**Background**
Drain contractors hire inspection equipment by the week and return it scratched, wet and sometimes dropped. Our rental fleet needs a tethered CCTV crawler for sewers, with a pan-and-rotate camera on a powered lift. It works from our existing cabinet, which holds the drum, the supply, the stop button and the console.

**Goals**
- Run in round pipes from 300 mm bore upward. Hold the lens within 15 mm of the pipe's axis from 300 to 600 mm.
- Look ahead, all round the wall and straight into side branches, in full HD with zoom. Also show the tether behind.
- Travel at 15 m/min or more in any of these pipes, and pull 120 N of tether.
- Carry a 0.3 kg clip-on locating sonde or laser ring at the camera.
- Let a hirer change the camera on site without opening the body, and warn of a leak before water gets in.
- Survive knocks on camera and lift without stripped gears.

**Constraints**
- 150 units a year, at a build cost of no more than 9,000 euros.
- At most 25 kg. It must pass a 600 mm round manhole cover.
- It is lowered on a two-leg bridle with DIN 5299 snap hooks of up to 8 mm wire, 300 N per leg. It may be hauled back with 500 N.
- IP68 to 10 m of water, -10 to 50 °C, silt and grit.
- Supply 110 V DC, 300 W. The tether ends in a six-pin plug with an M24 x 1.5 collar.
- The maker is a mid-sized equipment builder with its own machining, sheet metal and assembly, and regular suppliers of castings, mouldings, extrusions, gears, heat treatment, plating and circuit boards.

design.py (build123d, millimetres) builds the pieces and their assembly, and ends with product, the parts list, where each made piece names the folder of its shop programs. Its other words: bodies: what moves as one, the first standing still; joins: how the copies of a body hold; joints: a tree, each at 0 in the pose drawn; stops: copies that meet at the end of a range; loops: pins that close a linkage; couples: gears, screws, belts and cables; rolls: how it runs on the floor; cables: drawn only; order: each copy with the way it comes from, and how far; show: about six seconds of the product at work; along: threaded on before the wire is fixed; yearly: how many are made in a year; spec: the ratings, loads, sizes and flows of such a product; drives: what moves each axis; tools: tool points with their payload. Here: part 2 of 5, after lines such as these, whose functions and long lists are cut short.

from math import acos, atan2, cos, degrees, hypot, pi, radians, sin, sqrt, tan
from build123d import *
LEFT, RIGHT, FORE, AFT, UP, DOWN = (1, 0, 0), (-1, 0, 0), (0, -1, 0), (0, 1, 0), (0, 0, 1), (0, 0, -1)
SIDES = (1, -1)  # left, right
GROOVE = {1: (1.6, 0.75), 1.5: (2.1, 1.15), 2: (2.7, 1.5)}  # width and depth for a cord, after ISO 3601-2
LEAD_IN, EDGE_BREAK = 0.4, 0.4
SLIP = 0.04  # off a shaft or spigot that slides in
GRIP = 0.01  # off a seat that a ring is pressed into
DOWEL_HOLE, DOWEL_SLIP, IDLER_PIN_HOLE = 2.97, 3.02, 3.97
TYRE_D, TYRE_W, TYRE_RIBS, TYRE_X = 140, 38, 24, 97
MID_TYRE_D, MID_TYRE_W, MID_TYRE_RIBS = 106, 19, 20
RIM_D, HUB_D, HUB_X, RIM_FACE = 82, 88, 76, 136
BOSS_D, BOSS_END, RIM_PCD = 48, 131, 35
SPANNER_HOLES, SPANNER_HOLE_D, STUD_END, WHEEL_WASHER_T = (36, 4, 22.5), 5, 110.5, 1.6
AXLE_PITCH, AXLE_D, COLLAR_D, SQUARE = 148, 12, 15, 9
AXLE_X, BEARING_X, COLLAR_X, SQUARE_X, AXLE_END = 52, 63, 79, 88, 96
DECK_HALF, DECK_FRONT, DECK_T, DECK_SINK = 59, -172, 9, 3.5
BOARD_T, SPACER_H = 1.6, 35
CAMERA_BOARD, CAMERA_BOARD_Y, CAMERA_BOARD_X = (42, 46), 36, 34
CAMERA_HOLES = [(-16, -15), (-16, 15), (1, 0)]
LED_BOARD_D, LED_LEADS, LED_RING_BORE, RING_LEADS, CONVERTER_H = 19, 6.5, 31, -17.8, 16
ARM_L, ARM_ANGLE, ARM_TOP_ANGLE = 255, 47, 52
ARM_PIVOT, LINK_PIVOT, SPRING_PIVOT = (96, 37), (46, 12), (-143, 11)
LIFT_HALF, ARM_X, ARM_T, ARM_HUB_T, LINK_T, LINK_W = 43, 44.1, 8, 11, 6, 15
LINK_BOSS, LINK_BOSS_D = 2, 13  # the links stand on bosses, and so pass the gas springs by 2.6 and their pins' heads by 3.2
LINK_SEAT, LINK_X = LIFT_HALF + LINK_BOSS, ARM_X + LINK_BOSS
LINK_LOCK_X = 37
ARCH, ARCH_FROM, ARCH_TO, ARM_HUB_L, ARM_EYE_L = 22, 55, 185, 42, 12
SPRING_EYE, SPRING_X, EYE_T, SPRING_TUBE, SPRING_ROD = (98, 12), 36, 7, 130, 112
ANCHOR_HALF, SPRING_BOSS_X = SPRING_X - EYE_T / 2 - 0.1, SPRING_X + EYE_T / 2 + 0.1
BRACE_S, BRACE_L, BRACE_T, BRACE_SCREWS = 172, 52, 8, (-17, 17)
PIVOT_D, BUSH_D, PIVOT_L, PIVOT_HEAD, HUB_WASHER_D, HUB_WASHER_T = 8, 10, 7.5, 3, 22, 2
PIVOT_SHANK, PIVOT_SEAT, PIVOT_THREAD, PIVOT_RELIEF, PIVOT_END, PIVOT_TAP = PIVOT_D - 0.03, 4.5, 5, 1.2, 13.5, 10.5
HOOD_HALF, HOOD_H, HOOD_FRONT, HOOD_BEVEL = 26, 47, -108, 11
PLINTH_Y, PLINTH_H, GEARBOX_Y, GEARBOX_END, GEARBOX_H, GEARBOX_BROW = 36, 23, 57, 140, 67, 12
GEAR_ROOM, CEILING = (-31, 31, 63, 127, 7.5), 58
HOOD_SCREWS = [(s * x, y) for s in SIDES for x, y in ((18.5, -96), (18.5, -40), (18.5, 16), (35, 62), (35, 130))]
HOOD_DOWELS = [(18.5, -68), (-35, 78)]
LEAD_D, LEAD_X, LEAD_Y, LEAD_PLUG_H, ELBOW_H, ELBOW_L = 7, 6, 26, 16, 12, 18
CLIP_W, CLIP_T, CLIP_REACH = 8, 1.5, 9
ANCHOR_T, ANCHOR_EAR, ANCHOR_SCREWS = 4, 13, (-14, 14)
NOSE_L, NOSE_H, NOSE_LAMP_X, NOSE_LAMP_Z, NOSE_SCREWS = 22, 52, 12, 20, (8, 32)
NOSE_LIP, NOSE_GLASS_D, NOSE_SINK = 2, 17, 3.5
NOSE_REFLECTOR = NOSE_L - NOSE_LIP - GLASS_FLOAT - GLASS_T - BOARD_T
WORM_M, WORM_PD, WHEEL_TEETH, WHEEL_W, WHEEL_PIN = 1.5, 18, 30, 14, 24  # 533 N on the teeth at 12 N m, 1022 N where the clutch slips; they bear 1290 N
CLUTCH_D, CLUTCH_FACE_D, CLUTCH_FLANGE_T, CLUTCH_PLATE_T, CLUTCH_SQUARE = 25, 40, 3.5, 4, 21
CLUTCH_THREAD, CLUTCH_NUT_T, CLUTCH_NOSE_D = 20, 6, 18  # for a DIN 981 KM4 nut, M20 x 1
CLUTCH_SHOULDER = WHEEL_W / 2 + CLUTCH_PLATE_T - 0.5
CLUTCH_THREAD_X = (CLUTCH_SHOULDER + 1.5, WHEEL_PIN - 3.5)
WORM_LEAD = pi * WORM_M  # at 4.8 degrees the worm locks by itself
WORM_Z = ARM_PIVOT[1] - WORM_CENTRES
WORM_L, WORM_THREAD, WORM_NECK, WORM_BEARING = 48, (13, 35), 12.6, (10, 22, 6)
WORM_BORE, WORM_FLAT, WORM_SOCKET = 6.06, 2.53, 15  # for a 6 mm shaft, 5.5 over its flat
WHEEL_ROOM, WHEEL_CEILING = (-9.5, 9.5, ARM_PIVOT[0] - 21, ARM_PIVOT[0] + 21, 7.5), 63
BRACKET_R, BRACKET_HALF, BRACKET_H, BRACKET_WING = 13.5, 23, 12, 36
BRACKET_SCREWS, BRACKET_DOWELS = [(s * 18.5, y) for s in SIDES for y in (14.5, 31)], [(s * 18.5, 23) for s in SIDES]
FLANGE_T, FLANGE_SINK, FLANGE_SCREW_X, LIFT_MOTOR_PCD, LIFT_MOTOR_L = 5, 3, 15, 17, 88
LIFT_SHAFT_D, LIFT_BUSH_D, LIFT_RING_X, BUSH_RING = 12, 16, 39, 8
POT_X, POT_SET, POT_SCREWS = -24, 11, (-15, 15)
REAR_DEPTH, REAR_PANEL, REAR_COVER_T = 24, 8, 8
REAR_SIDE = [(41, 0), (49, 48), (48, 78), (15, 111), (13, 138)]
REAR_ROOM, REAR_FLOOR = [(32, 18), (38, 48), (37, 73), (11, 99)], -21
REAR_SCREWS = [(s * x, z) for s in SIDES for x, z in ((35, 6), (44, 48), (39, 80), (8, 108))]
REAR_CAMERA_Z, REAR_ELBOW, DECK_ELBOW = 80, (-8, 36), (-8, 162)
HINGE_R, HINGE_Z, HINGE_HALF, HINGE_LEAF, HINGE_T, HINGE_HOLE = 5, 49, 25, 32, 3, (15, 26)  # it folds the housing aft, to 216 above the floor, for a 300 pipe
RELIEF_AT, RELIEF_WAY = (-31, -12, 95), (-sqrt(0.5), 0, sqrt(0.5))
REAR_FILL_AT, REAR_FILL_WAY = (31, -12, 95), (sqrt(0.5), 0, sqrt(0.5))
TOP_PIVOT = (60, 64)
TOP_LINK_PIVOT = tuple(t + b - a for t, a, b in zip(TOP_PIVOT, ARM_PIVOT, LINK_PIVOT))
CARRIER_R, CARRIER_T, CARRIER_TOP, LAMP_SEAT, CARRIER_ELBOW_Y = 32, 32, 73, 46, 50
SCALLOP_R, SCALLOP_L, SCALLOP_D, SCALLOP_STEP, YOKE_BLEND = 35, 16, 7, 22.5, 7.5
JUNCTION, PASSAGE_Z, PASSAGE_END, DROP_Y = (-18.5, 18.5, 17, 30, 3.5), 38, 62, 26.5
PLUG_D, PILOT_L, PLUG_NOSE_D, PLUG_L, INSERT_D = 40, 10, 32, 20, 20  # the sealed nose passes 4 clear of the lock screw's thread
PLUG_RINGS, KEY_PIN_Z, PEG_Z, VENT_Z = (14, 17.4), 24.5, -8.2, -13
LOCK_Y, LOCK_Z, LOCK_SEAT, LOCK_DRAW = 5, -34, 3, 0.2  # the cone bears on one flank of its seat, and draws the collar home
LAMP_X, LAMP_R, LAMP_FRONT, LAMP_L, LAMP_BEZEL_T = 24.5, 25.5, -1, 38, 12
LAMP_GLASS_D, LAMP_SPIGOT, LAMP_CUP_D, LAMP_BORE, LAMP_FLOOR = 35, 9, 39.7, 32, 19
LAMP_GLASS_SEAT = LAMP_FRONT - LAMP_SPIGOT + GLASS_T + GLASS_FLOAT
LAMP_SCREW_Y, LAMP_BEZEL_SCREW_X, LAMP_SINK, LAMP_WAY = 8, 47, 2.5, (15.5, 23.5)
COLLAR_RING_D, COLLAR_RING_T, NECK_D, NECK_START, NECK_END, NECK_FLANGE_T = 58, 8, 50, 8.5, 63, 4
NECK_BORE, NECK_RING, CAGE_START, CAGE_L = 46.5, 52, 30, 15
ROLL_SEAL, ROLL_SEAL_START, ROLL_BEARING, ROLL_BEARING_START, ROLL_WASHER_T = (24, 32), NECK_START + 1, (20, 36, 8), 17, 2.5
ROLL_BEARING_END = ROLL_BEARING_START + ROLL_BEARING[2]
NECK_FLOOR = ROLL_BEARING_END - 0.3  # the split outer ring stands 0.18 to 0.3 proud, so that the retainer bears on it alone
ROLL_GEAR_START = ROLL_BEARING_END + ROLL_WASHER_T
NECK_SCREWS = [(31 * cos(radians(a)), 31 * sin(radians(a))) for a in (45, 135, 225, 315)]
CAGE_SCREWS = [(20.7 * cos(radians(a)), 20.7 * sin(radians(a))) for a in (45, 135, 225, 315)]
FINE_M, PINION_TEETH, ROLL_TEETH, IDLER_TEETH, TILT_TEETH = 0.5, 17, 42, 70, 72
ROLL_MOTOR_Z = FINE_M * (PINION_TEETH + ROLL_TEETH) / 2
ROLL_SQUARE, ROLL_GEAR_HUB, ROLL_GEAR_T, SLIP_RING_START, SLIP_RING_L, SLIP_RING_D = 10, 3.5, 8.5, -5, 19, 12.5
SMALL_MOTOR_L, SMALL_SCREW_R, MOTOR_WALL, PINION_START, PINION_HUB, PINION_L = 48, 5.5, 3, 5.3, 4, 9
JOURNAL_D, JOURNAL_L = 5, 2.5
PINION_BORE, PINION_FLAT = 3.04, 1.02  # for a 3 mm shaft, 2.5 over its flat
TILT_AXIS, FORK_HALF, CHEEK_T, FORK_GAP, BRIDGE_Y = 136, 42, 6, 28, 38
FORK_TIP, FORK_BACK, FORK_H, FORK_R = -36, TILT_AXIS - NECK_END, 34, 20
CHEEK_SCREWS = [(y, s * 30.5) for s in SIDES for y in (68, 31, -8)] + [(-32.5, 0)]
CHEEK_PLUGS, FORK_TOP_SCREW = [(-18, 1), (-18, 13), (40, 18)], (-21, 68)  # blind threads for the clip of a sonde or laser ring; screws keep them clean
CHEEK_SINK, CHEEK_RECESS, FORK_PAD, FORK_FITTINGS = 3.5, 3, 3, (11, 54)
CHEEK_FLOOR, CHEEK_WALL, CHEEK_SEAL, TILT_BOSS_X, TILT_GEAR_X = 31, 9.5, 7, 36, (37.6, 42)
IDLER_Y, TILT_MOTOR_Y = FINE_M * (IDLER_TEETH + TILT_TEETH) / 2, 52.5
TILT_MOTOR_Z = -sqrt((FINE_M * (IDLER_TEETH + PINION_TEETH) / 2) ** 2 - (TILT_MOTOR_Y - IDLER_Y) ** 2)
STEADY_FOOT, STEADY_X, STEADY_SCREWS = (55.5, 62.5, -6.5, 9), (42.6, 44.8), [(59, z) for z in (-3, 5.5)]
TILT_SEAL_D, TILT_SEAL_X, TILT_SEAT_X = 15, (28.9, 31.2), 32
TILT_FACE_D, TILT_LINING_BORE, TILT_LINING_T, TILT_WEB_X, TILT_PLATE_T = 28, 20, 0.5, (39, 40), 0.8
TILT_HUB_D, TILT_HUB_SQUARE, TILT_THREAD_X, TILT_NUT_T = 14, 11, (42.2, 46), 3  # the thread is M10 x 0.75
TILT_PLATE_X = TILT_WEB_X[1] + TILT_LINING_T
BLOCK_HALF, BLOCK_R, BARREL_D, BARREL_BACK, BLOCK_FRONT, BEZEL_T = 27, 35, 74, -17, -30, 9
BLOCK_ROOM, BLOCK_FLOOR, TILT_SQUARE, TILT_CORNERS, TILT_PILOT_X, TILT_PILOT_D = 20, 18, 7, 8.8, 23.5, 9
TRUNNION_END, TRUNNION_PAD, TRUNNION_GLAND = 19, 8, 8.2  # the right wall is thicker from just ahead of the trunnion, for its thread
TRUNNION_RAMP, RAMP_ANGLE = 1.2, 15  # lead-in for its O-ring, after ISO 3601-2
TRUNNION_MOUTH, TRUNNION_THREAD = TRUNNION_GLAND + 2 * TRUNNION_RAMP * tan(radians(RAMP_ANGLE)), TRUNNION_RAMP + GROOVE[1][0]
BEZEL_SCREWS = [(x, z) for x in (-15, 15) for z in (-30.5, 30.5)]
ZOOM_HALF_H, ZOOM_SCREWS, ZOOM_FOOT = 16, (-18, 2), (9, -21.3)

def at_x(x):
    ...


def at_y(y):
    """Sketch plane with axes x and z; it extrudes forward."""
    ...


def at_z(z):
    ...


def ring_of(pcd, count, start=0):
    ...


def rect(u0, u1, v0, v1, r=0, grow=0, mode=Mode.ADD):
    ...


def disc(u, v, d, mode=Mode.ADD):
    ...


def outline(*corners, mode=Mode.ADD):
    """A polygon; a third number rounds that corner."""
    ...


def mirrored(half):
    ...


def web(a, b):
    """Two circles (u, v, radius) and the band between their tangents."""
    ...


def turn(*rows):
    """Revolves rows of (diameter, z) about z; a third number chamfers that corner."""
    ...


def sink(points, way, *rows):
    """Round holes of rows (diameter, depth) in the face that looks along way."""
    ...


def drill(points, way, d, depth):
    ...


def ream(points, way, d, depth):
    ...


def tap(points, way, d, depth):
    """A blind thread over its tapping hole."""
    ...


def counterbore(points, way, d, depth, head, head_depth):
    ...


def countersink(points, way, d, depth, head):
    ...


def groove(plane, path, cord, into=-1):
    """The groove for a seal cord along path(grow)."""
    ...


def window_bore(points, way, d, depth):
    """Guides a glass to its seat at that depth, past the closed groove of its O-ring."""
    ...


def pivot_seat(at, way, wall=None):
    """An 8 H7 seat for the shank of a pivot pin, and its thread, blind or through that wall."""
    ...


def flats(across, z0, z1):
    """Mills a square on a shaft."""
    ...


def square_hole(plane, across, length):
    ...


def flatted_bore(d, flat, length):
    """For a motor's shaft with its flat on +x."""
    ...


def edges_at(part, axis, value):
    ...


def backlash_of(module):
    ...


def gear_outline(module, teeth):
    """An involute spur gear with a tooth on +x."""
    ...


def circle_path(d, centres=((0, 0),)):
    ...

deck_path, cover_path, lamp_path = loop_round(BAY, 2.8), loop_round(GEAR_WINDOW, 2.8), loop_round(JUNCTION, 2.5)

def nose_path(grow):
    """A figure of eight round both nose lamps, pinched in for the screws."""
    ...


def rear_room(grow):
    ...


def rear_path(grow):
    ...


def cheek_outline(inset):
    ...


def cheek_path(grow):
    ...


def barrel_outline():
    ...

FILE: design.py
def make_wheel_rim():
    """z = 0 is its outer face."""
    back, seat = TYRE_X + 0.5 - RIM_FACE, BOSS_END - RIM_FACE
    with BuildPart() as rim:
        turn((15, 0, 0.5), (HUB_D, 0, 0.8), (HUB_D, -3), (RIM_D, -3), (RIM_D, back, 1), (RIM_D - 10, back, 0.5), (RIM_D - 10, seat - 2),
             (BOSS_D, seat - 2, LEAD_IN), (BOSS_D, seat), (15, seat))
        countersink([(u, v, 0) for u, v in ring_of(RIM_PCD, 6)], UP, 4.5, -seat, 8.96)
        drill([(u, v, 0) for u, v in ring_of(62, 4)], UP, 5.5, 2 - seat)  # drains
    return rim.part


def make_middle_wheel():
    face, square, floor = MID_TYRE_W + 3, SQUARE_X - HUB_X, AXLE_END - HUB_X
    with BuildPart() as wheel:
        turn((38, 0, 0.5), (RIM_D, 0, 1), (RIM_D, MID_TYRE_W), (HUB_D, MID_TYRE_W), (HUB_D, face, 0.8), (78, face), (70, floor),
             (SQUARE - 1, floor), (SQUARE - 1, square), (38, square))
        square_hole(at_z(square), SQUARE, floor - square)
        sink([(u, v, floor) for u, v in ring_of(*SPANNER_HOLES)], UP, (SPANNER_HOLE_D, 0), (SPANNER_HOLE_D, 4), (0, 5.5))  # for a pin spanner
    return wheel.part


# ---------------------------------------------------------------- lift


def make_hood():
    """Motor tunnel, plinth for the links and worm gearbox in one."""
    with BuildPart() as hood:
        with BuildSketch():
            rect(-LIFT_HALF, LIFT_HALF, GEARBOX_Y, GEARBOX_END, 6)
        extrude(amount=GEARBOX_H)
        fillet(edges_at(hood, Axis.Z, GEARBOX_H), 3)
        with BuildSketch(at_x(0)):  # the rounded brow
            rect(GEARBOX_Y - 1, GEARBOX_Y + GEARBOX_BROW, GEARBOX_H - GEARBOX_BROW, GEARBOX_H + 1)
            disc(GEARBOX_Y + GEARBOX_BROW, GEARBOX_H - GEARBOX_BROW, 2 * GEARBOX_BROW, Mode.SUBTRACT)
        extrude(amount=LINK_SEAT, both=True, mode=Mode.SUBTRACT)
        with BuildSketch():
            outline(*mirrored([(HOOD_HALF, HOOD_FRONT), (HOOD_HALF, PLINTH_Y, 5.5), (LIFT_HALF, PLINTH_Y, 2), (LIFT_HALF, GEARBOX_Y + 10)]))
        extrude(amount=PLINTH_H)
        with BuildSketch(at_y(GEARBOX_Y)):
            outline(*mirrored([(HOOD_HALF, PLINTH_H), (HOOD_HALF, HOOD_H - HOOD_BEVEL), (HOOD_HALF - HOOD_BEVEL, HOOD_H)]))
        extrude(amount=GEARBOX_Y - HOOD_FRONT)
        with BuildSketch(at_x(0)):
            disc(*LINK_PIVOT, LINK_BOSS_D)
        extrude(amount=LINK_SEAT, both=True)
        # rooms for motor and gears
        with BuildSketch():
            rect(-14.5, 14.5, HOOD_FRONT + 11, GEAR_ROOM[2] + 10, 7.5)
        extrude(amount=HOOD_H - 9, mode=Mode.SUBTRACT)
        with BuildSketch():
            rect(*GEAR_ROOM)
        extrude(amount=CEILING, mode=Mode.SUBTRACT)
        with BuildSketch():
            rect(*WHEEL_ROOM)
        extrude(amount=WHEEL_CEILING, mode=Mode.SUBTRACT)
        for s in SIDES:
            ream([(s * LIFT_HALF, *ARM_PIVOT)], (s, 0, 0), LIFT_BUSH_D, LIFT_HALF)
            pivot_seat((s * LINK_SEAT, *LINK_PIVOT), (s, 0, 0))
            drill([(s * LINK_LOCK_X, PLINTH_Y, LINK_PIVOT[1])], FORE, 3, LINK_PIVOT[0] - PLINTH_Y)  # M3
        drill([(LEAD_X, LEAD_Y, HOOD_H)], UP, 12, 9)  # M12 x 1.5
        # fixings of the deck, the height sensor, the nose lamps and the rear housing
        tap([(x, y, 0) for x, y in HOOD_SCREWS], DOWN, 3, 7.5)
        ream([(x, y, 0) for x, y in HOOD_DOWELS], DOWN, DOWEL_HOLE, 7)
        tap([(POT_X, ARM_PIVOT[0] + y, CEILING) for y in POT_SCREWS], DOWN, 3, 6)
        tap([(0, HOOD_FRONT, z) for z in NOSE_SCREWS], FORE, 3, 7.5)
        drill([(s * (NOSE_LAMP_X - LED_LEADS), HOOD_FRONT, NOSE_LAMP_Z) for s in SIDES], FORE, 7, 14)
        tap([(s * HINGE_HOLE[0], GEARBOX_END, HINGE_Z - HINGE_HOLE[1]) for s in SIDES], AFT, 4, 8.5)
    return hood.part


def make_nose_block():
    """z forward from the hood, y up from the deck."""
    with BuildPart() as nose:
        with BuildSketch():
            outline(*mirrored([(HOOD_HALF, 0.2, 1), (HOOD_HALF, NOSE_H, 19)]))
        extrude(amount=NOSE_L)
        chamfer(edges_at(nose, Axis.Z, NOSE_L), 0.8)
        lamps = [(s * NOSE_LAMP_X, NOSE_LAMP_Z) for s in SIDES]
        drill([(x, y, 0) for x, y in lamps], DOWN, LED_BOARD_D + 0.3, 2 * BOARD_T)
        window_bore([(x, y, 2 * BOARD_T) for x, y in lamps], DOWN, NOSE_GLASS_D, NOSE_L - NOSE_LIP - 2 * BOARD_T)
        countersink([(x, y, NOSE_L) for x, y in lamps], UP, NOSE_GLASS_D - 2, NOSE_LIP, 17.5)
        counterbore([(0, y, NOSE_L) for y in NOSE_SCREWS], UP, 3.4, NOSE_L, 6, NOSE_SINK)
        groove(Plane((0, NOSE_LAMP_Z, 0)), nose_path, 1.5, 1)
    return nose.part


def reflector(d, length, mouth):
    """Its foot stands on the LED board, round the emitters."""
    with BuildPart() as cup:
        turn((8, 0), (10, 0), (10, 2.5), (d, 2.5, 0.3), (d, length), (mouth, length), (8, 2.5))
    return cup.part


def make_nose_reflector():
    return reflector(NOSE_GLASS_D - 0.1, NOSE_REFLECTOR, NOSE_GLASS_D - 2.5)


def make_lamp_reflector():
    """It ends 0.4 short of the window, which lies on a seat of its own."""
    return reflector(LAMP_BORE - 0.1, LAMP_FLOOR - LAMP_GLASS_SEAT - BOARD_T + 0.6, 30)


def make_anchor_bar():
    outer, high = ANCHOR_HALF, SPRING_PIVOT[1]
    with BuildPart() as anchor:
        with BuildSketch(at_x(0)):
            outline(*mirrored([(8, 0), (8, high + 7, 7)]))
        extrude(amount=outer, both=True)
        with BuildSketch(at_z(ANCHOR_T)):
            Rectangle(2 * (outer - ANCHOR_EAR), 20)
        extrude(amount=2 * high, mode=Mode.SUBTRACT)
        for s in SIDES:
            pivot_seat((s * outer, 0, high), (s, 0, 0), ANCHOR_EAR)
        countersink([(x, 0, ANCHOR_T) for x in ANCHOR_SCREWS], UP, 3.4, ANCHOR_T, 6.72)
    return anchor.part


def make_worm_bracket():
    """A trough of grease that hangs in the deck's window by two wings; origin under the worm's front end."""
    _, seat, width = WORM_BEARING
    with BuildPart() as bracket:
        with BuildSketch(at_z(WORM_Z)):
            rect(-BRACKET_R, BRACKET_R, 0, WORM_L + 3)
        extrude(amount=BRACKET_R, both=True)
        with BuildSketch():
            rect(-BRACKET_HALF, BRACKET_HALF, 0, BRACKET_WING, 1)
        extrude(amount=BRACKET_H)
        with BuildSketch(at_z(WORM_Z)):
            rect(-10.5, 10.5, width, WORM_L - width, 3.2)
        extrude(amount=BRACKET_R, mode=Mode.SUBTRACT)
        with BuildSketch(at_z(ARM_PIVOT[1] - CLUTCH_FACE_D / 2 - 1.5)):  # the walls stay under the clutch
            rect(-BRACKET_R, BRACKET_R, width + 3.2, WORM_L - width - 3.2)
        extrude(amount=BRACKET_R, mode=Mode.SUBTRACT)
        ream([(0, 0, WORM_Z)], FORE, seat - GRIP, WORM_L + 0.05)
        drill([(0, 0, WORM_Z)], FORE, 18, WORM_L + 3)
        tap([(s * FLANGE_SCREW_X, 0, WORM_Z) for s in SIDES], FORE, 3, 8)
        drill([(x, y, BRACKET_H) for x, y in BRACKET_SCREWS], UP, 4.5, BRACKET_H)
        ream([(x, y, 0) for x, y in BRACKET_DOWELS], DOWN, DOWEL_HOLE, 6.5)
    return bracket.part


def make_motor_flange():
    """z forward from the bracket; it also keeps the front bearing in."""
    with BuildPart() as flange:
        with BuildSketch():
            outline(*mirrored([(BRACKET_R - 2.5, -BRACKET_R, 2), (BRACKET_R - 2.5, 0.5 - WORM_Z, 3.2), (19, 0.5 - WORM_Z, 1), (19, BRACKET_R, 4)]))
        extrude(amount=FLANGE_T)
        ream([(0, 0, FLANGE_T)], UP, 10, FLANGE_T)
        drill([(0, 0, 0)], DOWN, 17, 0.8)
        counterbore([(u, v, 0) for u, v in ring_of(LIFT_MOTOR_PCD, 4, 45)], DOWN, 2.4, FLANGE_T, 4.3, FLANGE_SINK)
        drill([(s * FLANGE_SCREW_X, 0, FLANGE_T) for s in SIDES], UP, 3.4, FLANGE_T)
    return flange.part


def worm_blank():
    (start, end), tip, (journal, _, width) = WORM_THREAD, WORM_PD + 2 * WORM_M, WORM_BEARING
    return lathe_part((0, 0), (journal, 0, LEAD_IN), (journal, width), (WORM_NECK, width), (WORM_NECK, start), (tip, start, 1.5), (tip, end, 1.5), (WORM_NECK, end),
                      (WORM_NECK, WORM_L - width), (journal, WORM_L - width), (journal, WORM_L, LEAD_IN),
                      (6.2, WORM_L), (6.2, WORM_SOCKET), (0, WORM_SOCKET - 1.85))  # the broach leaves by the far end


def make_worm():
    """One start, right hand. The motor's shaft drives it by the flat in its bore, and floats there, so that it takes no thrust."""
    start, end = WORM_THREAD
    tip, root, slope = WORM_PD / 2 + WORM_M, WORM_PD / 2 - 1.25 * WORM_M, tan(radians(20))
    half = lambda r: WORM_LEAD / 4 + backlash_of(WORM_M) / 2 + (r - WORM_PD / 2) * slope
    with BuildPart() as worm:
        add(worm_blank())
        flatted_bore(WORM_BORE, WORM_FLAT, WORM_SOCKET)
        with BuildSketch(Plane.XZ, mode=Mode.PRIVATE) as gap:
            outline((root, -half(root)), (tip + 0.2, -half(tip + 0.2)), (tip + 0.2, half(tip + 0.2)), (root, half(root)))
        one_turn = sweep(gap.sketch, Edge.make_helix(WORM_LEAD, WORM_LEAD, WORM_PD / 2), is_frenet=True, mode=Mode.PRIVATE)
        for k in range(-3, 3):
            with Locations((0, 0, (start + end) / 2 + k * WORM_LEAD)):
                add(one_turn, mode=Mode.SUBTRACT, clean=False)
    return worm.part


def make_clutch_hub():
    """A disc spring squeezes the worm wheel between this flange and the clutch plate: two greased faces, 0.12 x 5.8 kN x 16.5 each.

    The nut is set on the bench, against a torque wrench, to slip at 23 N m within 10 per cent: over the drive's 20 and under the wheel's 29.
    """
    land, face, (start, stop), end = CLUTCH_D - SLIP, -WHEEL_W / 2, CLUTCH_THREAD_X, WHEEL_PIN + 5
    back, relief = face - CLUTCH_FLANGE_T, CLUTCH_THREAD - 1.5
    with BuildPart() as hub:
        turn((LIFT_SHAFT_D, back, LEAD_IN), (CLUTCH_FACE_D, back, 0.5), (CLUTCH_FACE_D, face), (land, face), (land, CLUTCH_SHOULDER, 0.3), (relief, CLUTCH_SHOULDER),
             (relief, start), (CLUTCH_THREAD, start), (CLUTCH_THREAD, stop, 0.6), (CLUTCH_NOSE_D, stop), (CLUTCH_NOSE_D, end, 0.5), (LIFT_SHAFT_D, end, LEAD_IN))
        flats(CLUTCH_SQUARE, WHEEL_W / 2 - 0.5, CLUTCH_SHOULDER)
        drill([(CLUTCH_NOSE_D / 2, 0, WHEEL_PIN)], LEFT, 4, CLUTCH_NOSE_D)
    return hub.part


def pressure_plate(d, square, thickness):
    """Slides on the square of a clutch's hub, so that no slip reaches the spring and the nut."""
    with BuildPart() as plate:
        with BuildSketch():
            Circle(d / 2)
            RectangleRounded(square + 0.1, square + 0.1, 1.5, mode=Mode.SUBTRACT)
        extrude(amount=thickness)
    return plate.part


def make_clutch_plate():
    return pressure_plate(CLUTCH_FACE_D, CLUTCH_SQUARE, CLUTCH_PLATE_T)


def make_lift_shaft():
    d, end, (wide, deep) = LIFT_SHAFT_D - SLIP, ARM_X + ARM_T + 0.7, GROOVE[1.5]
    half = [(d, LIFT_RING_X - wide / 2), (d - 2 * deep, LIFT_RING_X - wide / 2), (d - 2 * deep, LIFT_RING_X + wide / 2), (d, LIFT_RING_X + wide / 2), (d, end, 0.6), (0, end)]
    with BuildPart() as shaft:
        turn(*half, *[(row[0], -row[1], *row[2:]) for row in reversed(half)])
        flats(SQUARE, ARM_X, end)
        flats(SQUARE, -end, -ARM_X)
        for s in SIDES:
            tap([(0, 0, s * end)], (0, 0, s), 6, 9.5)
        drill([(d / 2, 0, WHEEL_PIN)], LEFT, 4, d)
    return shaft.part


def make_lift_bush():
    """Its bore closes by 0.03 as it is pressed in; an O-ring seals the press fit."""
    bore, d, (wide, deep) = LIFT_SHAFT_D + 0.03, LIFT_BUSH_D + 0.04, GROOVE[1]
    root, first, last = LIFT_BUSH_D - 2 * deep, wide / 2 - BUSH_RING, -wide / 2 - BUSH_RING
    with BuildPart() as bush:
        turn((bore, 1, 2 * LEAD_IN), (21, 1), (21, 0), (d, 0), (d, first), (root, first), (root, last), (d, last), (d, -12, LEAD_IN), (bore, -12, 2 * LEAD_IN))
    return bush.part


def make_right_arm():
    """x along the line of its pivots, z outward; the arch keeps the brace above the hood when the lift is down."""
    spine = [(0, 0, 14), (ARCH_FROM, ARCH, 10), (ARCH_TO, ARCH, 10), (ARM_L, 0, LINK_W / 2)]
    with BuildPart() as arm:
        with BuildSketch():
            for a, b in zip(spine, spine[1:]):
                web(a, b)
            disc(*SPRING_EYE, 14)
            offset(amount=8)
            offset(amount=-8)
        extrude(amount=ARM_HUB_T)
        with BuildSketch(Plane.XZ):
            outline((ARM_HUB_L, ARM_HUB_T), (ARM_HUB_L + ARM_HUB_T - ARM_T, ARM_T), (ARM_L - ARM_EYE_L - ARM_T + LINK_T, ARM_T), (ARM_L - ARM_EYE_L, LINK_T),
                    (ARM_L + 20, LINK_T), (ARM_L + 20, ARM_HUB_T))
        extrude(amount=2 * ARCH, both=True, mode=Mode.SUBTRACT)
        boss = SPRING_BOSS_X - ARM_X
        with BuildSketch():
            disc(*SPRING_EYE, LINK_BOSS_D)
        extrude(amount=boss)
        pivot_seat((*SPRING_EYE, boss), DOWN, ARM_T - boss)
        drill([(0, 0, ARM_HUB_T)], UP, HUB_WASHER_D + 0.5, HUB_WASHER_T)
        square_hole(Plane.XY.rotated((0, 0, -ARM_ANGLE)), SQUARE, ARM_HUB_T)
        ream([(ARM_L, 0, 0)], DOWN, BUSH_D, ARM_T)
        countersink([(BRACE_S + s, ARCH, ARM_T) for s in BRACE_SCREWS], UP, 4.5, ARM_T, 8.96)
    return arm.part


def make_left_arm():
    right = make_right_arm()
    with BuildPart() as arm:
        mirror(right, Plane.XY)
    return arm.part


def make_brace():
    """A cross between two rails; the lift lead comes up through its rear notch and is clipped on top of its waist."""
    end, rail = BRACE_L / 2, ARM_X - 14
    with BuildPart() as brace:
        with BuildSketch():
            outline(*mirrored([(end, -ARM_X), (end, 5 - rail, 3), (4, 0, 8), (end, rail - 5, 3), (end, ARM_X)]))
            for s in SIDES:
                outline((-19, s * rail, 3.5), (19, s * rail, 3.5), (0, s * 8, 3.5), mode=Mode.SUBTRACT)
        extrude(amount=BRACE_T / 2, both=True)
        for s in SIDES:
            tap([(x, s * ARM_X, 0) for x in BRACE_SCREWS], (0, s, 0), 4, 9.5)
        drill([(0, CLIP_REACH - LEAD_X, BRACE_T / 2)], UP, 3, BRACE_T)  # M3
    return brace.part


def make_link():
    with BuildPart() as link:
        with BuildSketch():
            with Locations((ARM_L / 2, 0)):
                SlotCenterToCenter(ARM_L, LINK_W)
            with Locations((165, 0)):
                SlotOverall(78, 5, mode=Mode.SUBTRACT)
        extrude(amount=LINK_T)
        drill([(x, 0, LINK_T) for x in (0, ARM_L)], UP, BUSH_D, LINK_T)
    return link.part


def make_arm_hub_disc():
    with BuildPart() as washer:
        with BuildSketch():
            Circle(HUB_WASHER_D / 2)
            Circle(3.2, mode=Mode.SUBTRACT)
            with PolarLocations(7.5, 4, 45):
                Circle(1.25, mode=Mode.SUBTRACT)
        extrude(amount=HUB_WASHER_T)
    return washer.part


def make_pivot_pin():
    """z = 0 is the mouth of its seat. The shank stands in the seat and takes the bending, 39 MPa under 470 N.

    The M5 thread only draws it home, with 4 N m and thread lock: 160 MPa on the shoulder's 25 mm2.
    """
    d, top, relief = PIVOT_SHANK, PIVOT_L + PIVOT_HEAD, -PIVOT_SEAT - PIVOT_RELIEF
    with BuildPart() as pin:
        turn((0, -PIVOT_END), (PIVOT_THREAD, -PIVOT_END, 0.6), (PIVOT_THREAD, relief), (3.9, relief), (3.9, -PIVOT_SEAT), (d, -PIVOT_SEAT, 0.2), (d, PIVOT_L),
             (13, PIVOT_L), (13, top, 1.2), (0, top))
        with BuildSketch(at_z(top)):
            RegularPolygon(2, 6, major_radius=False)
        extrude(amount=-3, mode=Mode.SUBTRACT)
        sink([(0, 0, top)], UP, (3.9, 0), (3.9, 4), (0, 5.2))
    return pin.part


# ---------------------------------------------------------------- rear housing


def rear_outline(inset=0, below=0):
    (foot, _), *rest = REAR_SIDE
    lean = (rest[0][0] - foot) / rest[0][1]
    with BuildSketch(mode=Mode.PRIVATE) as shape:
        outline(*mirrored([(foot - lean * below, -below), *[(x, z, r) for (x, z), r in zip(rest, (120, 24, 10, 12))]]))
        if inset:
            offset(amount=-inset)
    return shape.sketch


def make_rear_housing():
    with BuildPart() as housing:
        extrude(at_y(0) * rear_outline(below=20), REAR_DEPTH, dir=FORE)
        fillet(edges_at(housing, Axis.Y, -REAR_DEPTH), 3)
        extrude(at_y(-REAR_DEPTH) * rear_outline(inset=5, below=20), REAR_PANEL, dir=FORE)
        fillet(edges_at(housing, Axis.Y, -REAR_DEPTH - REAR_PANEL), 6)
        split(bisect_by=Plane.XY)
        # room for the rear camera and the spare length of its lead
        extrude(at_y(0) * rear_room(0), -REAR_FLOOR, dir=FORE, mode=Mode.SUBTRACT)
        groove(at_y(0), rear_path, 1.5, 1)
        tap([(x, 0, z) for x, z in REAR_SCREWS], AFT, 3, 7)
        tap([(s * HINGE_HOLE[0], 0, HINGE_Z + HINGE_HOLE[1] - GEARBOX_H) for s in SIDES], AFT, 4, 10.5)
        drill([RELIEF_AT], RELIEF_WAY, 8, 16)  # M8 x 1
        drill([REAR_FILL_AT], REAR_FILL_WAY, 8, 16)  # M8 x 1, for the fill valve
    return housing.part


def make_rear_cover():
    """z aft, y up."""
    with BuildPart() as cover:
        extrude(rear_outline(), REAR_COVER_T, dir=UP)
        chamfer(edges_at(cover, Axis.Z, REAR_COVER_T), 1.5)
        counterbore([(x, y, REAR_COVER_T) for x, y in REAR_SCREWS], UP, 3.4, REAR_COVER_T, 6, DECK_SINK)
        drill([(0, REAR_CAMERA_Z, REAR_COVER_T)], UP, 20, REAR_COVER_T)  # M20 x 1.5
        drill([(-REAR_ELBOW[0], REAR_ELBOW[1], REAR_COVER_T)], UP, 12, REAR_COVER_T)  # M12 x 1.5
        drill([(s * HINGE_HOLE[0], HINGE_Z + HINGE_HOLE[1] - GEARBOX_H, REAR_COVER_T) for s in SIDES], UP, 4.5, REAR_COVER_T)
    return cover.part


# ---------------------------------------------------------------- carrier and lamp


def make_carrier():
    back, lamp_back, under = TOP_PIVOT[0] + 9, LAMP_FRONT + LAMP_L + 0.1, TOP_LINK_PIVOT[1] - 9

    def boss_under_yoke(r):
        Circle(r)
        rect(-r, r, 0, under)
        rect(-r - YOKE_BLEND, r + YOKE_BLEND, under - YOKE_BLEND, under)
        for s in SIDES:
            disc(s * (r + YOKE_BLEND), under - YOKE_BLEND, 2 * YOKE_BLEND, Mode.SUBTRACT)

    with BuildPart() as carrier:
        with BuildSketch(at_x(0)):
            outline((0, under), (PASSAGE_END, under, 3), (PASSAGE_END, LAMP_SEAT + 1, 8), (back, TOP_PIVOT[1] - 8, 8), (back, CARRIER_TOP, 9),
                    (lamp_back, CARRIER_TOP), (lamp_back, LAMP_SEAT), (0, LAMP_SEAT))
        extrude(amount=LIFT_HALF, both=True)
        with BuildSketch(at_y(CARRIER_T)):
            boss_under_yoke(CARRIER_R)
        extrude(amount=CARRIER_T)
        with BuildSketch(at_y(SCALLOP_L)):
            boss_under_yoke(SCALLOP_R)
            rect(-SCALLOP_R, SCALLOP_R, -SCALLOP_R, LOCK_Z, mode=Mode.SUBTRACT)
            for angle in (radians(s * k * SCALLOP_STEP) for s in SIDES for k in range(1, 5)):
                disc((SCALLOP_R + 1.5) * sin(angle), -(SCALLOP_R + 1.5) * cos(angle), SCALLOP_D, Mode.SUBTRACT)
        extrude(amount=SCALLOP_L)
        with BuildSketch(at_x(0)):
            disc(*TOP_LINK_PIVOT, LINK_BOSS_D)
        extrude(amount=LINK_SEAT, both=True)
        for s in SIDES:
            pivot_seat((s * LIFT_HALF, *TOP_PIVOT), (s, 0, 0))
            pivot_seat((s * LINK_SEAT, *TOP_LINK_PIVOT), (s, 0, 0))
        # camera socket with its key pin and lock screw, and the way for the leads
        ream([(0, 0, 0)], FORE, PLUG_D, PILOT_L + 0.3)
        countersink([(0, PILOT_L + 0.3, 0)], FORE, PLUG_NOSE_D, PLUG_L - PILOT_L + 0.2, PLUG_NOSE_D + 2)
        counterbore([(0, 0, 0)], FORE, 12.4, DROP_Y + 3, INSERT_D, PLUG_L + 4.5)
        ream([(0, 0, KEY_PIN_Z)], FORE, IDLER_PIN_HOLE, 7.5)
        sink([(0, PLUG_L + 4.5, PEG_Z)], FORE, (2, 0), (2, 2.5), (0, 3.1))  # clocks the insert
        # M4; the 6 cm3 of air that the camera pushes in leave here, and a sealed screw then closes the vent
        sink([(0, CARRIER_T, VENT_Z)], AFT, (4, 0), (4, 7), (2.5, 7), (2.5, CARRIER_T - PLUG_L))
        drill([(0, LOCK_Y, LOCK_Z)], DOWN, 5, 15)  # M5
        with BuildSketch(at_z(LAMP_SEAT)):
            rect(*JUNCTION)
        extrude(amount=-12, mode=Mode.SUBTRACT)
        drill([(0, DROP_Y, LAMP_SEAT)], UP, 5.5, LAMP_SEAT - 4)
        sink([(0, CARRIER_ELBOW_Y, CARRIER_TOP)], UP, (12, 0), (12, 11), (10.5, 11), (10.5, 37), (0, 40.2))  # M12 x 1.5
        sink([(0, PASSAGE_END, PASSAGE_Z)], AFT, (8, 0), (8, 10), (6.8, 10), (6.8, PASSAGE_END - JUNCTION[3]))  # M8 x 1, for the fill valve
        tap([(0, LAMP_SCREW_Y, LAMP_SEAT)], UP, 5, 10.5)
    return carrier.part


def make_lamp_housing():
    """Origin between the two lamps, in the carrier's face."""
    back, nose = LAMP_FRONT + LAMP_L, LAMP_FRONT - LAMP_SPIGOT + 0.1
    with BuildPart() as housing:
        with BuildSketch(at_y(back)):
            SlotCenterToCenter(2 * LAMP_X, 2 * LAMP_R)
        extrude(amount=LAMP_L)
        chamfer(edges_at(housing, Axis.Y, back), 2)
        with BuildSketch(at_y(back)):  # cooling flutes
            for s in SIDES:
                with Locations((s * LAMP_X, 0)):
                    with PolarLocations(LAMP_R + 1.2, 4, 90 - s * 90 - 57, 152):
                        Circle(3.5)
        extrude(amount=24, mode=Mode.SUBTRACT)
        with BuildSketch(at_y(LAMP_FRONT)):
            for s in SIDES:
                disc(s * LAMP_X, 0, LAMP_CUP_D)
        extrude(amount=LAMP_FRONT - nose)
        # reflector bores with a cup for the window and its O-ring, and a seat for the LED board
        mouths, deep = [(s * LAMP_X, nose, 0) for s in SIDES], LAMP_FLOOR - nose
        window_bore(mouths, FORE, LAMP_GLASS_D, LAMP_GLASS_SEAT - nose)
        counterbore(mouths, FORE, LED_BOARD_D + 0.5, deep + 1, LAMP_BORE, deep)
        drill([(s * (LAMP_X - LED_LEADS), LAMP_FLOOR, 0) for s in SIDES], FORE, 6.2, 9)
        drill([(s * LAMP_WAY[0], LAMP_WAY[1], -LAMP_R) for s in SIDES], DOWN, 4.5, LAMP_R + 1)
        groove(at_z(-LAMP_R), lamp_path, 1.5, 1)
        tap([(s * LAMP_BEZEL_SCREW_X, LAMP_FRONT, 0) for s in SIDES], FORE, 2.5, 7.5)
        drill([(0, LAMP_SCREW_Y, LAMP_R)], UP, 5.5, 2 * LAMP_R)
    return housing.part


def make_lamp_bezel():
    """z forward from the housing."""
    with BuildPart() as bezel:
        with BuildSketch():
            SlotCenterToCenter(2 * LAMP_X, 2 * LAMP_R + 1)
        extrude(amount=LAMP_BEZEL_T)
        chamfer(edges_at(bezel, Axis.Z, LAMP_BEZEL_T), 2)
        drill([(s * LAMP_X, 0, 0) for s in SIDES], DOWN, LAMP_CUP_D + 0.2, LAMP_SPIGOT)
        countersink([(s * LAMP_X, 0, LAMP_BEZEL_T) for s in SIDES], UP, LAMP_GLASS_D - 2.5, LAMP_BEZEL_T, 37)
        counterbore([(s * LAMP_BEZEL_SCREW_X, 0, LAMP_BEZEL_T) for s in SIDES], UP, 2.9, LAMP_BEZEL_T, 5, LAMP_SINK)
    return bezel.part

# ---------------------------------------------------------------- camera


def make_roll_spindle():
    """Sealed nose, pilot, collar and hollow roll spindle; z forward, y up. The nut clamps gear, washer and the bearing's inner ring against the shoulder."""
    d, pilot, (wide, deep), gear = PLUG_NOSE_D - 1.5 * SLIP, PLUG_D - SLIP, GROOVE[1.5], ROLL_GEAR_START + ROLL_GEAR_T
    rings = [row for y in reversed(PLUG_RINGS) for row in ((d, -y - wide / 2), (d - 2 * deep, -y - wide / 2), (d - 2 * deep, wide / 2 - y), (d, wide / 2 - y))]
    ring_end, track, seat, seat_end = SLIP_RING_START + SLIP_RING_L, ROLL_SEAL[0], ROLL_BEARING[0], ROLL_BEARING_END - 0.3
    with BuildPart() as plug:
        turn((INSERT_D, -PLUG_L, LEAD_IN), (d, -PLUG_L, 0.6), *rings, (d, -PILOT_L), (pilot, -PILOT_L, 0.6), (pilot, 0), (COLLAR_RING_D, 0, 0.5),
             (COLLAR_RING_D, COLLAR_RING_T, 1.5), (track, COLLAR_RING_T), (track, ROLL_BEARING_START, 0.6), (seat, ROLL_BEARING_START), (seat, seat_end, LEAD_IN),
             (12.8, seat_end), (12.8, gear - 2, 0.3), (8.9, gear - 2), (8.9, gear - 0.4), (10, gear - 0.4), (10, gear + 5.5, 0.5), (5.5, gear + 5.5), (5.5, ring_end),
             (SLIP_RING_D + 0.1, ring_end), (SLIP_RING_D + 0.1, 6 - PLUG_L), (INSERT_D, 6 - PLUG_L))  # the end is M10 x 0.75
        flats(ROLL_SQUARE, ROLL_GEAR_START - 0.5, gear - 2)
        sink([(0, -pilot / 2, LOCK_DRAW - LOCK_Y)], FORE, (2 * LOCK_SEAT, 0), (2, LOCK_SEAT - 1), (2, LOCK_SEAT), (0, LOCK_SEAT + 0.6))
        sink([(0, KEY_PIN_Z, 0)], DOWN, (5, 0), (4.1, 0.45), (4.1, 5.5), (0, 6.75))
        sink([(0, PEG_Z, 6 - PLUG_L)], DOWN, (2, 0), (2, 2.5), (0, 3.1))  # clocks the insert
    return plug.part


def make_neck():
    seat, (track, seal_d), flange, floor = ROLL_BEARING[1] - GRIP, ROLL_SEAL, NECK_END - NECK_FLANGE_T, NECK_FLOOR
    with BuildPart() as neck:
        turn((track + 1, NECK_START), (NECK_D, NECK_START, 1), (NECK_D, flange), (2 * FORK_H, flange, 0.3), (2 * FORK_H, NECK_END, 0.3), (NECK_BORE, NECK_END, LEAD_IN),
             (NECK_BORE, floor), (seat, floor, LEAD_IN), (seat, ROLL_BEARING_START), (seal_d, ROLL_BEARING_START, LEAD_IN), (seal_d, ROLL_SEAL_START), (track + 1, ROLL_SEAL_START))
        drill([(u, v, NECK_END) for u, v in NECK_SCREWS], UP, 3.2, NECK_FLANGE_T)
        tap([(u, v, floor) for u, v in CAGE_SCREWS], UP, 2.5, 6)
    return neck.part


def make_roll_retainer():
    """Presses the roll bearing's outer ring into the neck with the whole pull of the four cage screws, and bears the free end of the roll pinion."""
    length, recess = CAGE_START - ROLL_BEARING_END, ROLL_WASHER_T + 0.3
    with BuildPart() as retainer:
        turn((31, 0), (NECK_BORE - SLIP, 0, 0.5), (NECK_BORE - SLIP, length), (20, length), (20, recess), (31, recess))
        ream([(ROLL_MOTOR_Z, 0, length)], UP, JOURNAL_D, length)
        drill([(u, v, length) for u, v in CAGE_SCREWS], UP, 2.9, length)
    return retainer.part


def make_roll_cage():
    """Carries the roll motor on +x."""
    with BuildPart() as cage:
        turn((0, 0), (NECK_BORE - 0.08, 0, 0.5), (NECK_BORE - 0.08, CAGE_L), (0, CAGE_L))
        with BuildSketch():
            Circle(11.75)
            rect(0, NECK_BORE, -8, 8)
        extrude(amount=CAGE_L - MOTOR_WALL, mode=Mode.SUBTRACT)
        drill([(0, 0, CAGE_L)], UP, 4.6, MOTOR_WALL)
        drill([(ROLL_MOTOR_Z, 0, CAGE_L)], UP, 6.5, MOTOR_WALL)
        drill([(ROLL_MOTOR_Z, s * SMALL_SCREW_R, CAGE_L) for s in SIDES], UP, 2.4, MOTOR_WALL)
        drill([(u, v, CAGE_L) for u, v in CAGE_SCREWS], UP, 2.9, CAGE_L)
    return cage.part


def make_roll_gear():
    with BuildPart() as gear:
        with BuildSketch(at_z(ROLL_GEAR_HUB)):
            gear_outline(FINE_M, ROLL_TEETH)
        extrude(amount=ROLL_GEAR_T - ROLL_GEAR_HUB)
        turn((0, 0), (19.4, 0), (19.4, ROLL_GEAR_HUB), (0, ROLL_GEAR_HUB))
        square_hole(Plane.XY, ROLL_SQUARE, ROLL_GEAR_T)
    return gear.part


def make_camera_pinion():
    """The flat in its bore carries the torque, and the journal beyond the teeth most of their side force; the set screw only keeps it on the shaft."""
    journal, end = JOURNAL_D - SLIP, PINION_L + JOURNAL_L
    with BuildPart() as pinion:
        with BuildSketch(at_z(PINION_HUB)):
            gear_outline(FINE_M, PINION_TEETH)
        extrude(amount=PINION_L - PINION_HUB)
        turn((0, 0), (7, 0), (7, PINION_HUB), (journal, PINION_HUB), (journal, end, 0.2), (0, end))
        flatted_bore(PINION_BORE, PINION_FLAT, end)
        drill([(3.5, 0, PINION_HUB / 2)], LEFT, 2, 3.5)  # M2
    return pinion.part


def make_pinion_steady():
    """Bears the free end of the tilt pinion, on which it centres before its screws are tightened; x aft, z outward from the cheek's floor."""
    (front, back, low, high), (under, top) = STEADY_FOOT, (x - CHEEK_FLOOR for x in STEADY_X)
    with BuildPart() as steady:
        with BuildSketch():
            rect(*STEADY_FOOT)
        extrude(amount=under)
        with BuildSketch(at_z(under)):
            outline((front, high), (front, low, 3.2), (TILT_MOTOR_Y - 5, TILT_MOTOR_Z + 3, 3), (TILT_MOTOR_Y - 5, TILT_MOTOR_Z - 5, 4), (back, TILT_MOTOR_Z - 5, 8), (back, high))
        extrude(amount=top - under)
        ream([(TILT_MOTOR_Y, TILT_MOTOR_Z, under)], DOWN, JOURNAL_D, top - under)
        counterbore([(y, z, top) for y, z in STEADY_SCREWS], UP, 2.9, top, 5, 2.8)
    return steady.part


def make_idler_gear():
    """z = 0 is its inner face."""
    width = TILT_GEAR_X[1] - TILT_GEAR_X[0]
    with BuildPart() as idler:
        with BuildSketch():
            gear_outline(FINE_M, IDLER_TEETH)
        extrude(amount=width)
        turn((0, width), (9, width), (9, width + 2.7, 0.3), (0, width + 2.7))
        ream([(0, 0, 0)], DOWN, 4.03, width + 2.7)
    return idler.part


def make_tilt_gear():
    """Turns freely on the tilt shaft, between two bronze linings; z = 0 lies on the camera block."""
    (front, back), (inner, outer) = ([x - BLOCK_HALF for x in pair] for pair in (TILT_GEAR_X, TILT_WEB_X))
    with BuildPart() as gear:
        with BuildSketch(at_z(front)):
            gear_outline(FINE_M, TILT_TEETH)
        extrude(amount=back - front)
        drill([(0, 0, front)], DOWN, TILT_FACE_D + 0.4, inner - front)
        counterbore([(0, 0, back)], UP, TILT_HUB_D, back - front, TILT_FACE_D + 0.4, back - outer)
    return gear.part


def make_tilt_shaft():
    """Driving trunnion and hub of the tilt's slip clutch; z = 0 lies on the camera block.

    The nut is set on the bench to slip at 1.8 N m within 10 per cent: two faces, 0.15 x 500 N x 12 each.
    A knock then puts no more than 110 N on the teeth, 166 MPa in the pinion, and 0.47 N m on the gearhead.
    """
    pilot, end, collar = TILT_PILOT_X - BLOCK_HALF, BLOCK_ROOM - BLOCK_HALF + 0.3, TILT_BOSS_X + 1 - BLOCK_HALF
    face, shoulder = TILT_WEB_X[0] - TILT_LINING_T - BLOCK_HALF, TILT_PLATE_X + TILT_PLATE_T - BLOCK_HALF
    root, hub, (start, stop) = TILT_PILOT_D - 2 * GROOVE[1][1], TILT_HUB_D - SLIP, (x - BLOCK_HALF for x in TILT_THREAD_X)
    with BuildPart() as shaft:
        # the pilot and its O-ring are smaller than the seal that they pass
        turn((0, end), (TILT_CORNERS - 0.1, end, 0.3), (TILT_CORNERS - 0.1, pilot), (TILT_PILOT_D, pilot + 0.3), (TILT_PILOT_D, -2.3), (root, -2.3), (root, -0.7),
             (TILT_PILOT_D, -0.7), (TILT_PILOT_D, 0), (10, 1.2), (10, collar), (12.5, collar), (12.5, collar + 0.3), (TILT_FACE_D, collar + 0.3), (TILT_FACE_D, face),
             (hub, face), (hub, shoulder), (8.9, shoulder), (8.9, start), (10, start), (10, stop, 0.3), (0, stop))
        flats(TILT_SQUARE, end, pilot)
        flats(TILT_HUB_SQUARE, shoulder - TILT_PLATE_T - 0.3, shoulder)
        tap([(0, 0, end)], DOWN, 4, 8.5)
    return shaft.part


def make_tilt_lining():
    return ring(TILT_LINING_BORE, TILT_FACE_D, TILT_LINING_T)


def make_tilt_plate():
    return pressure_plate(TILT_FACE_D, TILT_HUB_SQUARE, TILT_PLATE_T)


def make_trunnion():
    """Hollow for the camera's leads; M8 x 0.75 into the block with thread lock, and an O-ring in the relief, which lies past the block's lead-in."""
    end, collar, root = TRUNNION_END - BLOCK_HALF, TILT_BOSS_X + 1.2 - BLOCK_HALF, TRUNNION_GLAND - 2 * GROOVE[1][1]
    with BuildPart() as trunnion:
        turn((4.5, end, 0.3), (8, end, 0.5), (8, -TRUNNION_THREAD), (root, -TRUNNION_THREAD), (root, -TRUNNION_RAMP), (8, -TRUNNION_RAMP),
             (8, 0), (10, 0, 0.3), (10, collar), (12.5, collar), (12.5, collar + 3.5, 0.3), (4.5, collar + 3.5, 0.8))
        flats(10, collar + 1, collar + 3.5)
    return trunnion.part


def make_fork():
    with BuildPart() as fork:
        extrude(at_x(0) * cheek_outline(0), FORK_HALF, both=True)
        with BuildSketch():
            rect(-FORK_GAP, FORK_GAP, 2 * FORK_TIP, BRIDGE_Y, 5.5)
        extrude(amount=FORK_H, both=True, mode=Mode.SUBTRACT)
        with BuildSketch(at_z(FORK_H)):  # pad for the fill valve and the pressure lamp
            with Locations((0, FORK_FITTINGS[1])):
                SlotCenterToCenter(2 * FORK_FITTINGS[0] + 4, 22)
        extrude(amount=FORK_PAD)
        # cheek pockets, the room in the bridge and the seats of the tilt drive
        for s in SIDES:
            extrude(at_x(s * FORK_HALF) * cheek_outline(CHEEK_WALL), FORK_HALF - CHEEK_FLOOR, dir=(-s, 0, 0), mode=Mode.SUBTRACT)
            with BuildSketch(at_x(s * CHEEK_FLOOR)):
                Circle(12.5)
            extrude(amount=s * (TILT_BOSS_X - CHEEK_FLOOR))
            ream([(s * TILT_BOSS_X, 0, 0)], (s, 0, 0), 19 - GRIP, TILT_BOSS_X - TILT_SEAL_X[1])
            counterbore([(s * TILT_BOSS_X, 0, 0)], (s, 0, 0), 10.5, TILT_BOSS_X, TILT_SEAL_D, TILT_BOSS_X - TILT_SEAL_X[0])
            groove(at_x(s * FORK_HALF), cheek_path, 1.5, -s)
            tap([(s * FORK_HALF, y, z) for y, z in CHEEK_SCREWS], (s, 0, 0), 2.5, 6.5)
        with BuildSketch(at_x(FORK_GAP)):
            rect(BRIDGE_Y + 3, FORK_BACK - CHEEK_WALL, CHEEK_WALL - FORK_H, FORK_H - CHEEK_WALL, 7.5)
        extrude(amount=-FORK_GAP - CHEEK_FLOOR, mode=Mode.SUBTRACT)
        drill([(0, FORK_BACK, 0)], AFT, NECK_BORE, 18)
        groove(at_y(FORK_BACK), circle_path(NECK_RING), 1.5, 1)
        tap([(u, FORK_BACK, v) for u, v in NECK_SCREWS], AFT, 3, 7)
        drill([(s * FORK_FITTINGS[0], FORK_FITTINGS[1], FORK_H + FORK_PAD) for s in SIDES], UP, 8, 16)  # M8 x 1
        drill([(*FORK_FITTINGS, -FORK_H)], DOWN, 8, 13)  # M8 x 1, for the camera's relief valve
        tap([(*FORK_TOP_SCREW, FORK_H)], UP, 4, 7.5)
        drill([(CHEEK_FLOOR, TILT_MOTOR_Y, TILT_MOTOR_Z)], LEFT, 6.5, MOTOR_WALL)
        drill([(CHEEK_FLOOR, TILT_MOTOR_Y, TILT_MOTOR_Z + s * SMALL_SCREW_R) for s in SIDES], LEFT, 2.4, MOTOR_WALL)
        drill([(CHEEK_FLOOR, y, z) for y, z in STEADY_SCREWS], LEFT, 2.5, MOTOR_WALL)  # M2.5
        with BuildSketch(at_x(CHEEK_FLOOR)):
            disc(IDLER_Y, 0, 9)
        extrude(amount=TILT_GEAR_X[0] - 0.2 - CHEEK_FLOOR)
        ream([(TILT_GEAR_X[0] - 0.2, IDLER_Y, 0)], LEFT, IDLER_PIN_HOLE, 6)
        with BuildSketch(at_x(-CHEEK_FLOOR)):
            for y, z in CAMERA_HOLES:
                disc(CAMERA_BOARD_Y + y, z, 5)
        extrude(amount=CHEEK_FLOOR - CAMERA_BOARD_X)
        tap([(-CAMERA_BOARD_X, CAMERA_BOARD_Y + y, z) for y, z in CAMERA_HOLES], RIGHT, 2, 4)
    return fork.part


def make_cheek_cover():
    """x aft, z outward."""
    with BuildPart() as cover:
        extrude(cheek_outline(0), CHEEK_T, dir=UP)
        chamfer(edges_at(cover, Axis.Z, CHEEK_T), 3)
        extrude(cheek_outline(CHEEK_WALL), CHEEK_RECESS, dir=UP, mode=Mode.SUBTRACT)
        with BuildSketch(at_z(CHEEK_RECESS)):  # bosses keep the threads blind
            with Locations(*CHEEK_PLUGS):
                Circle(3)
        extrude(amount=-2.2)
        drill([(0, 0, 0)], DOWN, 18, TILT_THREAD_X[1] + 0.4 - FORK_HALF)  # room for the tilt clutch's nut
        counterbore([(y, z, CHEEK_T) for y, z in CHEEK_SCREWS], UP, 2.9, CHEEK_T, 5, CHEEK_SINK)
        tap([(u, v, CHEEK_T) for u, v in CHEEK_PLUGS], UP, 2.5, 2.8)
    return cover.part


def make_camera_block():
    with BuildPart() as block:
        with BuildSketch(at_x(0)):
            Circle(BLOCK_R)
            rect(-2 * BLOCK_R, 0, -BLOCK_R, BLOCK_R)
        extrude(amount=BLOCK_HALF, both=True)
        chamfer(edges_at(block, Axis.X, BLOCK_HALF) + edges_at(block, Axis.X, -BLOCK_HALF), 3)
        split(bisect_by=at_y(BARREL_BACK), keep=Keep.BOTTOM)
        with BuildSketch(at_y(BARREL_BACK)):
            barrel_outline()
        extrude(amount=BARREL_BACK - BLOCK_FRONT)
        tap([(x, BLOCK_FRONT, z) for x, z in BEZEL_SCREWS], FORE, 2.5, 6.5)
        # room for the zoom module, and the trunnions' seats
        for right, low, floor in ((BLOCK_ROOM, -24, -TRUNNION_PAD), (TRUNNION_END, -24, BLOCK_FLOOR), (TRUNNION_END, -17.5, BLOCK_FLOOR + 7)):
            with BuildSketch(at_y(floor)):
                rect(-right, BLOCK_ROOM, low, 18, 5.5)
            extrude(amount=floor - BLOCK_FRONT, mode=Mode.SUBTRACT)
        with BuildSketch(at_y(BLOCK_FRONT)):  # room for the heads of the window ring's screws
            rect(-13, 13, 0, 24, 3.2)
        extrude(amount=-2.5, mode=Mode.SUBTRACT)
        tap([(s * ZOOM_FOOT[0], BLOCK_FLOOR, ZOOM_FOOT[1]) for s in SIDES], FORE, 2, 4.6)
        ream([(BLOCK_HALF, 0, 0)], LEFT, TILT_PILOT_D + 0.02, BLOCK_HALF - TILT_PILOT_X)
        with BuildSketch(at_x(BLOCK_ROOM)):  # the square's corners stay within the sealing bore, which the broach passes
            Rectangle(TILT_SQUARE, TILT_SQUARE)
            Circle(TILT_CORNERS / 2, mode=Mode.INTERSECT)
        extrude(amount=TILT_PILOT_X - BLOCK_ROOM, mode=Mode.SUBTRACT)
        sink([(-BLOCK_HALF, 0, 0)], RIGHT, (TRUNNION_MOUTH, 0), (TRUNNION_GLAND, TRUNNION_RAMP), (TRUNNION_GLAND, TRUNNION_THREAD),
             (8, TRUNNION_THREAD), (8, BLOCK_HALF - TRUNNION_END))  # M8 x 0.75
    return block.part
